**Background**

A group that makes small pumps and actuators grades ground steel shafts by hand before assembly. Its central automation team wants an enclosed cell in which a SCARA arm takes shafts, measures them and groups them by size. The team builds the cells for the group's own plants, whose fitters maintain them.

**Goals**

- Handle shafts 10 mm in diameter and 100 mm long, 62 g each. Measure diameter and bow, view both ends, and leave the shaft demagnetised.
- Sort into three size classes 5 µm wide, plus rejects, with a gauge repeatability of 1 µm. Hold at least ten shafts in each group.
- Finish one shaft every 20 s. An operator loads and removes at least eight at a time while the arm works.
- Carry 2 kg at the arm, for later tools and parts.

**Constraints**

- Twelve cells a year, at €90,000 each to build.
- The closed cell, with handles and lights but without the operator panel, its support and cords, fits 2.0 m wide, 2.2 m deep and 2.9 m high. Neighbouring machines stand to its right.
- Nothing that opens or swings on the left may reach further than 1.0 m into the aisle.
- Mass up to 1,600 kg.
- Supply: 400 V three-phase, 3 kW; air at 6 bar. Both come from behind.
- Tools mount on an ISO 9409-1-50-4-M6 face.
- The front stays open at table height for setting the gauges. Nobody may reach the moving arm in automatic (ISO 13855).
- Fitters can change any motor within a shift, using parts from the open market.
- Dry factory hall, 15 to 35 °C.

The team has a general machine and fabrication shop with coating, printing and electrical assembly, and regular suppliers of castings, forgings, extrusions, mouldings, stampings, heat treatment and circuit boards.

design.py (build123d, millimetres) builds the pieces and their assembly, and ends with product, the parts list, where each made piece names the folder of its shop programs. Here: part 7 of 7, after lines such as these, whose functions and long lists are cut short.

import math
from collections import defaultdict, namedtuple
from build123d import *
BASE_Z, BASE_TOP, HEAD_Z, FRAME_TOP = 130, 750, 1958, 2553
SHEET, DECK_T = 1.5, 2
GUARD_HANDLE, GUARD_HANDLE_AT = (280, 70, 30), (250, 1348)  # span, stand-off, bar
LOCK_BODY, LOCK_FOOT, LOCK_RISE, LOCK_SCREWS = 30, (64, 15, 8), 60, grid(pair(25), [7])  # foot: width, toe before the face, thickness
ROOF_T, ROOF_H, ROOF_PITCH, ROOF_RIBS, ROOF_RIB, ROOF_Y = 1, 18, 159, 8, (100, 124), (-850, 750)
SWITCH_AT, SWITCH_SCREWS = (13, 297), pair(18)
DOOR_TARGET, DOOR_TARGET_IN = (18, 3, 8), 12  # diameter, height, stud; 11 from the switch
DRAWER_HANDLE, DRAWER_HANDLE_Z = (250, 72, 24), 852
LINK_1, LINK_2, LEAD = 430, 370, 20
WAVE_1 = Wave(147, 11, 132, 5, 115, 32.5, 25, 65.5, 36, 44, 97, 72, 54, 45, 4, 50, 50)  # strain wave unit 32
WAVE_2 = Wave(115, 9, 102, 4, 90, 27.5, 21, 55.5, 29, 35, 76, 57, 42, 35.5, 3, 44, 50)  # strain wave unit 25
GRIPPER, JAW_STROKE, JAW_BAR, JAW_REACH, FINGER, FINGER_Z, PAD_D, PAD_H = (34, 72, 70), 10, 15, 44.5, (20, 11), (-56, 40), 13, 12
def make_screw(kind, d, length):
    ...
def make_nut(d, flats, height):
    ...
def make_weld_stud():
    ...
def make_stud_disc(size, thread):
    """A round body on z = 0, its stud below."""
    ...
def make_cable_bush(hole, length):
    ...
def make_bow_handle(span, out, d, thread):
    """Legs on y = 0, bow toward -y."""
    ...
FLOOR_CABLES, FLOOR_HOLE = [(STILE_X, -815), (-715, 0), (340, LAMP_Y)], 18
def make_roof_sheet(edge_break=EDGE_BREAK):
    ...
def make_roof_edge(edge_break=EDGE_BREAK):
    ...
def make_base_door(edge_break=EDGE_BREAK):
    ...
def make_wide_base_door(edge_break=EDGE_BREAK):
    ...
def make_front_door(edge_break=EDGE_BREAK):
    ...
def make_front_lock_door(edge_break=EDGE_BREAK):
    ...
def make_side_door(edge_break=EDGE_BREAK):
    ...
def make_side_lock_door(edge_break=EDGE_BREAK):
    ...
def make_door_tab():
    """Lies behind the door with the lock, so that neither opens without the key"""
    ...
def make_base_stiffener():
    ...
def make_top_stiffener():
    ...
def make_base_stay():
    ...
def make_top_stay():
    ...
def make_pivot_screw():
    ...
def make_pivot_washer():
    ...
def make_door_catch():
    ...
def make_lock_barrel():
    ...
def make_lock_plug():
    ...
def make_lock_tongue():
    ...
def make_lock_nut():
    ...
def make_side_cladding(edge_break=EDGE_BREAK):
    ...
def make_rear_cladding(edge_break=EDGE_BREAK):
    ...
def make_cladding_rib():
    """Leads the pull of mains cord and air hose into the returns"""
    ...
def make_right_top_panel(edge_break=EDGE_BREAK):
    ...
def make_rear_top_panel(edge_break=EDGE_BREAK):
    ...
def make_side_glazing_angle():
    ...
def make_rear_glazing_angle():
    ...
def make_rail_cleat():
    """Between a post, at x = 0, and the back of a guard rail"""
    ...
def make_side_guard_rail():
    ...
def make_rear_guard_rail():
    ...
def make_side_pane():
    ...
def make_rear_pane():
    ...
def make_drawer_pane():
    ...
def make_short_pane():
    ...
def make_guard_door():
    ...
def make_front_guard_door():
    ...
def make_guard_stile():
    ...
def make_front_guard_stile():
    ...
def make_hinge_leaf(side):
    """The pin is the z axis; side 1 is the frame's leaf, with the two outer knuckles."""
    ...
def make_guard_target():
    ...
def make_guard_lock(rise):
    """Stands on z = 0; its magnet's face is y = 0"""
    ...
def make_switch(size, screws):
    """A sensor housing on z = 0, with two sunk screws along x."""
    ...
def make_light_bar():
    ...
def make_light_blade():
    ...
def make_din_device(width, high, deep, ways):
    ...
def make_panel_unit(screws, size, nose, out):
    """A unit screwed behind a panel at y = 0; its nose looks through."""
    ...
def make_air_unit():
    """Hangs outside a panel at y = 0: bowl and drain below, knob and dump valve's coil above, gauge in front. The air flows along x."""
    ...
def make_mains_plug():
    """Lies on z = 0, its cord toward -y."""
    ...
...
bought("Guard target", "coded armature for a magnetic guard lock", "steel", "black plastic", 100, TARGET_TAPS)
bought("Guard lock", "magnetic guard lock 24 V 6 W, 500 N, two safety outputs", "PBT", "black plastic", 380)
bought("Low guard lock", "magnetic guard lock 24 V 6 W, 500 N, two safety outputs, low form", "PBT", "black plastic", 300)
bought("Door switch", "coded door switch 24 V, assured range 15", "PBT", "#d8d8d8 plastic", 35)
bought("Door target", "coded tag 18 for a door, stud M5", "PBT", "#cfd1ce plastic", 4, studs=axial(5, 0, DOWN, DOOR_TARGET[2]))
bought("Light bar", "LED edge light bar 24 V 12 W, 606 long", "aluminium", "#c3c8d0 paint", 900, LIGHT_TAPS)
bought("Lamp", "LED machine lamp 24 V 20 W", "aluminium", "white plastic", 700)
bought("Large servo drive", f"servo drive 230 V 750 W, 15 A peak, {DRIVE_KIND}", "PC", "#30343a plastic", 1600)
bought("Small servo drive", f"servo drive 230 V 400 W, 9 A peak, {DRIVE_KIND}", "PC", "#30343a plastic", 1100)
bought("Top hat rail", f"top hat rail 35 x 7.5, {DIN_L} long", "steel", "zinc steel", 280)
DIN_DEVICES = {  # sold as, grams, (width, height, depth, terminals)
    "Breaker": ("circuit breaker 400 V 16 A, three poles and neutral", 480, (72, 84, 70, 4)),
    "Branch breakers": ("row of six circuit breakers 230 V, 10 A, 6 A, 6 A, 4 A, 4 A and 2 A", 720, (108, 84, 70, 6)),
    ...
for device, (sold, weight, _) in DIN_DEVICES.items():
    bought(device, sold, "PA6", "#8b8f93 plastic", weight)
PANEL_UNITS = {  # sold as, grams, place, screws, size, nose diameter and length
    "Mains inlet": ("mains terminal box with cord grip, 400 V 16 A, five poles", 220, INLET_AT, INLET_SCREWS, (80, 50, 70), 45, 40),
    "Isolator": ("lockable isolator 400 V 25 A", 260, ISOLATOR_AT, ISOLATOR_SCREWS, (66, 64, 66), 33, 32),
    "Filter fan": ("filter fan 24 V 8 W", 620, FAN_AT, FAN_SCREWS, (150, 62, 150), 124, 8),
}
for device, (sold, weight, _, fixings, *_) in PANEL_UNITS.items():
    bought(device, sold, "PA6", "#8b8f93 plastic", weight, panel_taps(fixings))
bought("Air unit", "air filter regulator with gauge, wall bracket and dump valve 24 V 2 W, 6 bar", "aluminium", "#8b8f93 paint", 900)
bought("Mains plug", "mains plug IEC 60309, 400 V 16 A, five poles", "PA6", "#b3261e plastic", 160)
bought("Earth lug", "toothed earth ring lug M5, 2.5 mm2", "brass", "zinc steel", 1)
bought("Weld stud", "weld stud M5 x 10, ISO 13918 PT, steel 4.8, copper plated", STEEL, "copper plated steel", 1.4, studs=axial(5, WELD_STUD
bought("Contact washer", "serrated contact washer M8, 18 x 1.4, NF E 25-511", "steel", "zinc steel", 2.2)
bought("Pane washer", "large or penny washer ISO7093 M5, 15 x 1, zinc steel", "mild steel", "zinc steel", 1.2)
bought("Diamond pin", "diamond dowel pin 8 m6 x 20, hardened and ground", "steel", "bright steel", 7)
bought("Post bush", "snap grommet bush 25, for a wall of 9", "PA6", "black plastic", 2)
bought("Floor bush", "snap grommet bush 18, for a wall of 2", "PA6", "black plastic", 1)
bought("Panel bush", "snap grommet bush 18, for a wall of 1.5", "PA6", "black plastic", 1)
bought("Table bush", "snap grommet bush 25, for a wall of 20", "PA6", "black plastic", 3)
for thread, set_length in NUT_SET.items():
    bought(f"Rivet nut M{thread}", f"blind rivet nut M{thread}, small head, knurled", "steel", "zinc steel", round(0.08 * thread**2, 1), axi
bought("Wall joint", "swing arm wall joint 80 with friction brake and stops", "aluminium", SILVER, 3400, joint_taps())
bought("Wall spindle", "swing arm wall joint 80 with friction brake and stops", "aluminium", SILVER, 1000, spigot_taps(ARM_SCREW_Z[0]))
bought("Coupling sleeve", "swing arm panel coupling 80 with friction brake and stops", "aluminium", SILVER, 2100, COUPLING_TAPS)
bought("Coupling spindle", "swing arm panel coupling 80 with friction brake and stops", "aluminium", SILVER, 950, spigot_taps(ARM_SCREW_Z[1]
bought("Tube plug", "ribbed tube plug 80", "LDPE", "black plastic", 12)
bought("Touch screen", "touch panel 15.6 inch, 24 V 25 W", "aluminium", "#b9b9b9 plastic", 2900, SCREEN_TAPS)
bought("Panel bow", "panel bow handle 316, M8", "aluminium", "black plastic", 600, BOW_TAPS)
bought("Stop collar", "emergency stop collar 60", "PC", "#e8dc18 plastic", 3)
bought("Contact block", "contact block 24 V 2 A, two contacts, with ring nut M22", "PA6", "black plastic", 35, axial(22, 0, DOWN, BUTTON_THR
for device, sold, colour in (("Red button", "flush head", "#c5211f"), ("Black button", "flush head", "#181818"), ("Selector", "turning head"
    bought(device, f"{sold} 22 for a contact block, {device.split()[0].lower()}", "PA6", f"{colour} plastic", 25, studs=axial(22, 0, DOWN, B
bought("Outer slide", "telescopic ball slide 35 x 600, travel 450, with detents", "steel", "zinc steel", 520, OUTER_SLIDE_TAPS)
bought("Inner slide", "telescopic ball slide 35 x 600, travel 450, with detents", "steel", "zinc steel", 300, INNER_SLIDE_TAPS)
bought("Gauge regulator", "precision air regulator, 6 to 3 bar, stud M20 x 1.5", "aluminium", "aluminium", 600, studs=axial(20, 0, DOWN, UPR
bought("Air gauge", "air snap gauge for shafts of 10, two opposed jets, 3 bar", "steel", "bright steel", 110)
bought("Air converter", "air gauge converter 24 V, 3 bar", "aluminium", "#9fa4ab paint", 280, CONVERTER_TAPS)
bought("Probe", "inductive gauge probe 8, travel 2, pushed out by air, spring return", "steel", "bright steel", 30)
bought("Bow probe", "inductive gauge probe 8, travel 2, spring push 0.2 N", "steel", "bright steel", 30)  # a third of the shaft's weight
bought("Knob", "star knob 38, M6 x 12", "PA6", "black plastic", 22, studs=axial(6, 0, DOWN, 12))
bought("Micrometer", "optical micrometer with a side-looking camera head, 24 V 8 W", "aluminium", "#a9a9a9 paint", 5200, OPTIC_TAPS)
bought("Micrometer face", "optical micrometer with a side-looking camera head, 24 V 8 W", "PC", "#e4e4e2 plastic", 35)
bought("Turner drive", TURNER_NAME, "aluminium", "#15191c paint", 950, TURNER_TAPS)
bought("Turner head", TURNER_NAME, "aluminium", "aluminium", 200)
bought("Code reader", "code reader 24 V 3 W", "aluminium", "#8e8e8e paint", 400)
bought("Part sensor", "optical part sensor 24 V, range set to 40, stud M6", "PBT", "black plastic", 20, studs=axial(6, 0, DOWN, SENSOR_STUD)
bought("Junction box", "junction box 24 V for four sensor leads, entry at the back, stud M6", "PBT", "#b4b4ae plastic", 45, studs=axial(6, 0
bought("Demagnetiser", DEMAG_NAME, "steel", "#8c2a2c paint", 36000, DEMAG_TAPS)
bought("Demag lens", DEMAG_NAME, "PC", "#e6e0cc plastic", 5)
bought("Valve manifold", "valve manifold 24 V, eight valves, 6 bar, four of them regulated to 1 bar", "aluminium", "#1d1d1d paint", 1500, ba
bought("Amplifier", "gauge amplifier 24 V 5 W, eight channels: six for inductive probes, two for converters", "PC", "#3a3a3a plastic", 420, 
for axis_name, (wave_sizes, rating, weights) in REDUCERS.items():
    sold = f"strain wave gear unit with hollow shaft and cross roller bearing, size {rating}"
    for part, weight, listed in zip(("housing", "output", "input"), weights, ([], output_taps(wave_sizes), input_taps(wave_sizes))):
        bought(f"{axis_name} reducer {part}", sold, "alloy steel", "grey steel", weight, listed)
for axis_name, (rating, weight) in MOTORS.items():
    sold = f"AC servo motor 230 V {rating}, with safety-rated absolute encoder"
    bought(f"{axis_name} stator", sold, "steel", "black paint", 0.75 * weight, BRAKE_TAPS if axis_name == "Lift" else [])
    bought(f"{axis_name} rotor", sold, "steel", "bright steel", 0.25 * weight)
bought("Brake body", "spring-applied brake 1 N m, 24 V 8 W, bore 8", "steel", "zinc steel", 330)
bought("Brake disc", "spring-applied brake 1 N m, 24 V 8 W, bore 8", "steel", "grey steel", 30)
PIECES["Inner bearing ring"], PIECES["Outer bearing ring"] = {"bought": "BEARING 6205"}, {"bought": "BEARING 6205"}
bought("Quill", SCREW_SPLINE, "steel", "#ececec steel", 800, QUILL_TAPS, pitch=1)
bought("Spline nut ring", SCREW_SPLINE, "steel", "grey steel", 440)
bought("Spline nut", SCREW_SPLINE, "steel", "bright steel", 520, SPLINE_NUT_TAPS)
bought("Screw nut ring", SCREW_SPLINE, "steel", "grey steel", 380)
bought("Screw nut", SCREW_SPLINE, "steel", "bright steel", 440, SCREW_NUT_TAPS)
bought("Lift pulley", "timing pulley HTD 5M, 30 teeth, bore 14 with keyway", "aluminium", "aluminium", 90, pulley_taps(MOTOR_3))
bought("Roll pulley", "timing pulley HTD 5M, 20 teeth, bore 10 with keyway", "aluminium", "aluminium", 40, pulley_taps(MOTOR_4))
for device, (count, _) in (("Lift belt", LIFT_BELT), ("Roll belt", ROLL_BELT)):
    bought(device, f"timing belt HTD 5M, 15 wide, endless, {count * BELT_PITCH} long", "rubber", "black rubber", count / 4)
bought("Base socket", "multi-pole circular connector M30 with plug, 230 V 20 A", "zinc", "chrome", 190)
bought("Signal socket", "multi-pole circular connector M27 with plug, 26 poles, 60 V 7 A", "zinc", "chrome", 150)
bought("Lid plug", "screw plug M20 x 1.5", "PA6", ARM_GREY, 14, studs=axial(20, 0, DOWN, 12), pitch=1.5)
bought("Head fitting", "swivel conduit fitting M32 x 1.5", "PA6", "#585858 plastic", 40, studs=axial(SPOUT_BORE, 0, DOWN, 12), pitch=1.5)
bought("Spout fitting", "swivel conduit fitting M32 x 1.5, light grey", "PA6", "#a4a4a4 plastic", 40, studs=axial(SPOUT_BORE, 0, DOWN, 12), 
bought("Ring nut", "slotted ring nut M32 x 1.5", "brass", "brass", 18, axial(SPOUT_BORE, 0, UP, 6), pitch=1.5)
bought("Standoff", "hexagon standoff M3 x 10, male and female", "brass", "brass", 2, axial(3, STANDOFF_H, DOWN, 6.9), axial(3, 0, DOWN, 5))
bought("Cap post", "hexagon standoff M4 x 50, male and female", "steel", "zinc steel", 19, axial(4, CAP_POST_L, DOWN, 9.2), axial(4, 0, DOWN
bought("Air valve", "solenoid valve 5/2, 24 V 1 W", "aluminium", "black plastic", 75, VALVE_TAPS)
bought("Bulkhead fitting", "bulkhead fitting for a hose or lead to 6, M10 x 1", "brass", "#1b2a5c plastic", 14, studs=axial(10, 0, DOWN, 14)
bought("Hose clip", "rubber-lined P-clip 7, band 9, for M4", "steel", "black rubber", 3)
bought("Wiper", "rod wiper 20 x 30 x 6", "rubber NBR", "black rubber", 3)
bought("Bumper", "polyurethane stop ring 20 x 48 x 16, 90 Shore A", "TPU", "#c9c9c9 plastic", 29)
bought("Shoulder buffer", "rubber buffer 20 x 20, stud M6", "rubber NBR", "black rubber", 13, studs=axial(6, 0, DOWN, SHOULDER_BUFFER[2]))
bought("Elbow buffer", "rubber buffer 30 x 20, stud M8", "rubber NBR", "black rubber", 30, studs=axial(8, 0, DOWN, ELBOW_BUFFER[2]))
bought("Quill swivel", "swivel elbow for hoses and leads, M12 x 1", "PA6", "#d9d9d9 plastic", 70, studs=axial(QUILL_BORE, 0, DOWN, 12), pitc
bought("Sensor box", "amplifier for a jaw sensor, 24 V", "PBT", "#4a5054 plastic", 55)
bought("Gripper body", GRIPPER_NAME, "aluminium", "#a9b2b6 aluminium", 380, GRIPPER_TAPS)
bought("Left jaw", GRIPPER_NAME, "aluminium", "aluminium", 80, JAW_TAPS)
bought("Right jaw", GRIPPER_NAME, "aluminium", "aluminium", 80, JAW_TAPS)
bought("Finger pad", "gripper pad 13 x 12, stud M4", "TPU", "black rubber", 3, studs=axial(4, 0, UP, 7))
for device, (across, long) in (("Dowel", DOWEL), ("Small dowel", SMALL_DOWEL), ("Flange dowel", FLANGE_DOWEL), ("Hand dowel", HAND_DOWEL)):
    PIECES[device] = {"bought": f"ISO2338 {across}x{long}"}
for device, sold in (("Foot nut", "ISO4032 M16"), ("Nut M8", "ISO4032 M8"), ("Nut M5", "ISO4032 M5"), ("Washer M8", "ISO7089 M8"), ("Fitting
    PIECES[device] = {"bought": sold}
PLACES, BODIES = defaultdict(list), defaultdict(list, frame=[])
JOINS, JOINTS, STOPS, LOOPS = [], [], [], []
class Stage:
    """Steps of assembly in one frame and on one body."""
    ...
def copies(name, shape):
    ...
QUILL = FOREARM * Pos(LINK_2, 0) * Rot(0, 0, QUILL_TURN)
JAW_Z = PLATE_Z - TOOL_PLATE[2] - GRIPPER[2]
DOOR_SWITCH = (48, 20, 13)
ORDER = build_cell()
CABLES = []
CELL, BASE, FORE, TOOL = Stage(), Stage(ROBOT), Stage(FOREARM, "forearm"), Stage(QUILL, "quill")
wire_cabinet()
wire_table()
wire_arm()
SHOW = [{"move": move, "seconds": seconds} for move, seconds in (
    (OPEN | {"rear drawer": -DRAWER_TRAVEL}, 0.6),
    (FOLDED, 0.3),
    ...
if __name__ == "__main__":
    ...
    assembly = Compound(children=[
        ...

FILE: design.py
        *copies("Safety relay", make_din_device(*DIN_DEVICES["Safety relay"][2])),  # Safety relay
        *copies("Controller", make_din_device(*DIN_DEVICES["Controller"][2])),  # Controller
        *copies("Terminals", make_din_device(*DIN_DEVICES["Terminals"][2])),  # Terminals
        *copies("Floor bush", make_cable_bush(FLOOR_HOLE, DECK_T)),  # Floor bush
        *copies("Lamp", make_lamp()),  # Lamp
        *copies("Door switch", make_switch(DOOR_SWITCH, SWITCH_SCREWS)),  # Door switch
        *copies("Door target", make_stud_disc(DOOR_TARGET, 5)),  # Door target
        *copies("Light bar", make_light_bar()),  # Light bar
        *copies("Light blade", make_light_blade()),  # Light blade
        *copies("Door catch", make_door_catch()),  # Door catch
        *copies("Base door", make_base_door()),  # Base door
        *copies("Pivot washer", make_pivot_washer()),  # Pivot washer
        *copies("Pivot screw", make_pivot_screw()),  # Pivot screw
        *copies("Base stiffener", make_base_stiffener()),  # Base stiffener
        *copies("Base stay", make_base_stay()),  # Base stay
        *copies("Top stiffener", make_top_stiffener()),  # Top stiffener
        *copies("Top stay", make_top_stay()),  # Top stay
        *copies("Wide base door", make_wide_base_door()),  # Wide base door
        *copies("Front door", make_front_door()),  # Front door
        *copies("Door tab", make_door_tab()),  # Door tab
        *copies("Weld stud", make_weld_stud()),  # Weld stud
        *copies("Front lock door", make_front_lock_door()),  # Front lock door
        *copies("Lock barrel", make_lock_barrel()),  # Lock barrel
        *copies("Lock plug", make_lock_plug()),  # Lock plug
        *copies("Lock nut", make_lock_nut()),  # Lock nut
        *copies("Lock tongue", make_lock_tongue()),  # Lock tongue
        *copies("Side door", make_side_door()),  # Side door
        *copies("Side lock door", make_side_lock_door()),  # Side lock door
        *copies("Side cladding", make_side_cladding()),  # Side cladding
        *copies("Side glazing angle", make_side_glazing_angle()),  # Side glazing angle
        *copies("Rear cladding", make_rear_cladding()),  # Rear cladding
        *copies("Cladding rib", make_cladding_rib()),  # Cladding rib
        *copies("Panel bush", make_cable_bush(FLOOR_HOLE, SHEET)),  # Panel bush
        *copies("Air unit", make_air_unit()),  # Air unit
        *copies("Mains inlet", make_panel_unit(*PANEL_UNITS["Mains inlet"][3:])),  # Mains inlet
        *copies("Isolator", make_panel_unit(*PANEL_UNITS["Isolator"][3:])),  # Isolator
        *copies("Nut M5", make_nut(5, 8, 4.7)),  # Nut M5
        *copies("Rear glazing angle", make_rear_glazing_angle()),  # Rear glazing angle
        *copies("Right top panel", make_right_top_panel()),  # Right top panel
        *copies("Rear top panel", make_rear_top_panel()),  # Rear top panel
        *copies("Filter fan", make_panel_unit(*PANEL_UNITS["Filter fan"][3:])),  # Filter fan
        *copies("Drawer pane", make_drawer_pane()),  # Drawer pane
        *copies("Short pane", make_short_pane()),  # Short pane
        *copies("Drawer pan", make_drawer_pan()),  # Drawer pan
        *copies("Outer slide", make_outer_slide()),  # Outer slide
        *copies("Inner slide", make_inner_slide()),  # Inner slide
        *copies("Drawer nest", make_drawer_nest()),  # Drawer nest
        *copies("Nest pin", make_nest_pin()),  # Nest pin
        *copies("Drawer back", make_drawer_back()),  # Drawer back
        *copies("Drawer skirt", make_drawer_skirt()),  # Drawer skirt
        *copies("Drawer front", make_drawer_front()),  # Drawer front
        *copies("Drawer handle", make_bow_handle(*DRAWER_HANDLE, 6)),  # Drawer handle
        *copies("Side guard rail", make_side_guard_rail()),  # Side guard rail
        *copies("Rail cleat", make_rail_cleat()),  # Rail cleat
        *copies("Side pane", make_side_pane()),  # Side pane
        *copies("Rear guard rail", make_rear_guard_rail()),  # Rear guard rail
        *copies("Rear pane", make_rear_pane()),  # Rear pane
        *copies("Guard lock", make_guard_lock(LOCK_RISE)),  # Guard lock
        *copies("Guard door", make_guard_door()),  # Guard door
        *copies("Front guard door", make_front_guard_door()),  # Front guard door
        *copies("Guard stile", make_guard_stile()),  # Guard stile
        *copies("Front guard stile", make_front_guard_stile()),  # Front guard stile
        *copies("Frame leaf", make_hinge_leaf(1)),  # Frame leaf
        *copies("Door leaf", make_hinge_leaf(-1)),  # Door leaf
        *copies("Guard handle", make_bow_handle(*GUARD_HANDLE, 8)),  # Guard handle
        *copies("Guard target", make_guard_target()),  # Guard target
        *copies("Roof sheet", make_roof_sheet()),  # Roof sheet
        *copies("Roof edge", make_roof_edge()),  # Roof edge
        *copies("Mains plug", make_mains_plug()),  # Mains plug
        *copies("Button screw M3x10", make_screw("ISO7380", 3, 10)),  # Button screw M3x10
        *copies("Button screw M4x6", make_screw("ISO7380", 4, 6)),  # Button screw M4x6
        *copies("Button screw M4x8", make_screw("ISO7380", 4, 8)),  # Button screw M4x8
        *copies("Button screw M4x10", make_screw("ISO7380", 4, 10)),  # Button screw M4x10
        *copies("Button screw M4x12", make_screw("ISO7380", 4, 12)),  # Button screw M4x12
        *copies("Button screw M4x30", make_screw("ISO7380", 4, 30)),  # Button screw M4x30
        *copies("Button screw M5x10", make_screw("ISO7380", 5, 10)),  # Button screw M5x10
        *copies("Button screw M5x12", make_screw("ISO7380", 5, 12)),  # Button screw M5x12
        *copies("Button screw M5x16", make_screw("ISO7380", 5, 16)),  # Button screw M5x16
        *copies("Button screw M5x20", make_screw("ISO7380", 5, 20)),  # Button screw M5x20
        *copies("Button screw M6x12", make_screw("ISO7380", 6, 12)),  # Button screw M6x12
        *copies("Button screw M6x16", make_screw("ISO7380", 6, 16)),  # Button screw M6x16
        *copies("Button screw M8x10", make_screw("ISO7380", 8, 10)),  # Button screw M8x10
        *copies("Button screw M8x16", make_screw("ISO7380", 8, 16)),  # Button screw M8x16
        *copies("Button screw M8x35", make_screw("ISO7380", 8, 35)),  # Button screw M8x35
        *copies("Cap screw M3x6", make_screw("ISO4762", 3, 6)),  # Cap screw M3x6
        *copies("Cap screw M3x12", make_screw("ISO4762", 3, 12)),  # Cap screw M3x12
        *copies("Cap screw M3x35", make_screw("ISO4762", 3, 35)),  # Cap screw M3x35
        *copies("Cap screw M4x10", make_screw("ISO4762", 4, 10)),  # Cap screw M4x10
        *copies("Cap screw M4x12", make_screw("ISO4762", 4, 12)),  # Cap screw M4x12
        *copies("Cap screw M4x14", make_screw("ISO4762", 4, 14)),  # Cap screw M4x14
        *copies("Cap screw M4x16", make_screw("ISO4762", 4, 16)),  # Cap screw M4x16
        *copies("Cap screw M4x20", make_screw("ISO4762", 4, 20)),  # Cap screw M4x20
        *copies("Cap screw M4x22", make_screw("ISO4762", 4, 22)),  # Cap screw M4x22
        *copies("Cap screw M4x30", make_screw("ISO4762", 4, 30)),  # Cap screw M4x30
        *copies("Cap screw M5x10", make_screw("ISO4762", 5, 10)),  # Cap screw M5x10
        *copies("Cap screw M5x12", make_screw("ISO4762", 5, 12)),  # Cap screw M5x12
        *copies("Cap screw M5x16", make_screw("ISO4762", 5, 16)),  # Cap screw M5x16
        *copies("Cap screw M5x20", make_screw("ISO4762", 5, 20)),  # Cap screw M5x20
        *copies("Cap screw M5x25", make_screw("ISO4762", 5, 25)),  # Cap screw M5x25
        *copies("Cap screw M5x30", make_screw("ISO4762", 5, 30)),  # Cap screw M5x30
        *copies("Cap screw M5x35", make_screw("ISO4762", 5, 35)),  # Cap screw M5x35
        *copies("Cap screw M6x12", make_screw("ISO4762", 6, 12)),  # Cap screw M6x12
        *copies("Cap screw M6x16", make_screw("ISO4762", 6, 16)),  # Cap screw M6x16
        *copies("Cap screw M6x25", make_screw("ISO4762", 6, 25)),  # Cap screw M6x25
        *copies("Cap screw M6x30", make_screw("ISO4762", 6, 30)),  # Cap screw M6x30
        *copies("Cap screw M6x40", make_screw("ISO4762", 6, 40)),  # Cap screw M6x40
        *copies("Cap screw M6x50", make_screw("ISO4762", 6, 50)),  # Cap screw M6x50
        *copies("Cap screw M6x100", make_screw("ISO4762", 6, 100)),  # Cap screw M6x100
        *copies("Cap screw M8x16", make_screw("ISO4762", 8, 16)),  # Cap screw M8x16
        *copies("Cap screw M8x20", make_screw("ISO4762", 8, 20)),  # Cap screw M8x20
        *copies("Cap screw M8x25", make_screw("ISO4762", 8, 25)),  # Cap screw M8x25
        *copies("Cap screw M8x35", make_screw("ISO4762", 8, 35)),  # Cap screw M8x35
        *copies("Cap screw M12x150", make_screw("ISO4762", 12, 150)),  # Cap screw M12x150
        *copies("Set screw M4x6", make_screw("ISO4026", 4, 6)),  # Set screw M4x6
        *copies("Set screw M4x12", make_screw("ISO4026", 4, 12)),  # Set screw M4x12
        *copies("Set screw M5x12", make_screw("ISO4026", 5, 12)),  # Set screw M5x12
        *copies("Set screw M6x12", make_screw("ISO4026", 6, 12)),  # Set screw M6x12
        *copies("Set screw M6x25", make_screw("ISO4026", 6, 25)),  # Set screw M6x25
        *copies("Sunk screw M3x12", make_screw("ISO10642", 3, 12)),  # Sunk screw M3x12
        *copies("Sunk screw M4x12", make_screw("ISO10642", 4, 12)),  # Sunk screw M4x12
        *copies("Sunk screw M4x16", make_screw("ISO10642", 4, 16)),  # Sunk screw M4x16
        *copies("Sunk screw M5x20", make_screw("ISO10642", 5, 20)),  # Sunk screw M5x20
        *copies("Sunk screw M6x16", make_screw("ISO10642", 6, 16)),  # Sunk screw M6x16
        *copies("Sunk screw M6x25", make_screw("ISO10642", 6, 25)),  # Sunk screw M6x25
        *copies("Sunk screw M6x35", make_screw("ISO10642", 6, 35)),  # Sunk screw M6x35
        *copies("Sunk screw M6x50", make_screw("ISO10642", 6, 50)),  # Sunk screw M6x50
        *copies("Sunk screw M12x35", make_screw("ISO10642", 12, 35)),  # Sunk screw M12x35
    ])

    product = {
        "name": "Enclosed SCARA grouping cell",
        "yearly": 12,
        "pieces": PIECES,
        "bodies": dict(BODIES),
        "joins": JOINS,
        "joints": JOINTS,
        "stops": STOPS,
        "loops": LOOPS,
        "couples": [
            {"follows": "shoulder rotor", "drive": "shoulder", "ratio": -WAVE_1.ratio, "between": ["Shoulder reducer input-1", "Shoulder reducer output-1"], "unit": True},
            {"follows": "elbow rotor", "drive": "elbow", "ratio": -WAVE_2.ratio, "between": ["Elbow reducer input-1", "Elbow reducer output-1"], "unit": True},
            {"follows": "screw nut", "drive": "lift", "ratio": -360 / LEAD, "between": ["Screw nut-1", "Quill-1"], "unit": True},
            {"follows": "lift rotor", "drive": "screw nut", "between": ["Lift pulley-1", "Nut pulley-2"], "belt": "Lift belt-1"},
            {"follows": "roll rotor", "drive": "roll", "between": ["Roll pulley-1", "Nut pulley-1"], "belt": "Roll belt-1"},
            {"follows": "right jaw", "drive": "left jaw", "ratio": 1, "between": ["Right jaw-1", "Left jaw-1"], "unit": True},
        ],
        # Shoulder and elbow: the reducers' ratings (the motors would give 96 and 51). Lift: 0.64 N m x 40/30 x 2 pi / 20 mm x 0.9. Roll: 0.32 N m x 7 x 40/20 x 0.9.
        "drives": [
            {"joint": "shoulder", "by": ["Shoulder stator-1", "Shoulder rotor-1"], "rated": 76, "peak": 216, "speed": 340},
            {"joint": "elbow", "by": ["Elbow stator-1", "Elbow rotor-1"], "rated": 39, "peak": 98, "speed": 420},
            {"joint": "lift", "by": ["Lift stator-1", "Lift rotor-1"], "rated": 240, "peak": 700, "speed": 1100, "brake": True, "with": "roll"},
            {"joint": "roll", "by": ["Roll stator-1", "Roll rotor-1"], "rated": 4, "peak": 12, "speed": 1280},
            {"joint": "left jaw", "by": ["Gripper body-1", "Left jaw-1"], "rated": 120, "peak": 120, "speed": 100},
            {"joint": "turner", "by": ["Turner drive-1", "Turner head-1"], "rated": 1, "peak": 1, "speed": 450},
        ],
        "tools": [{"on": "Gripper body-1", "at": Stage(QUILL).point(0, 0, JAW_Z + FINGER_Z[0] - PAD_H / 2), "payload_kg": 2}],
        "cables": CABLES,
        "order": ORDER,
        "show": SHOW,
        "spec": {"size": [None, None, FRAME_TOP + DECK_T + ROOF_H + ROOF_T], "grams": 1370000, "volts": 400, "watts": 3000},  # the mass is an estimate
    }
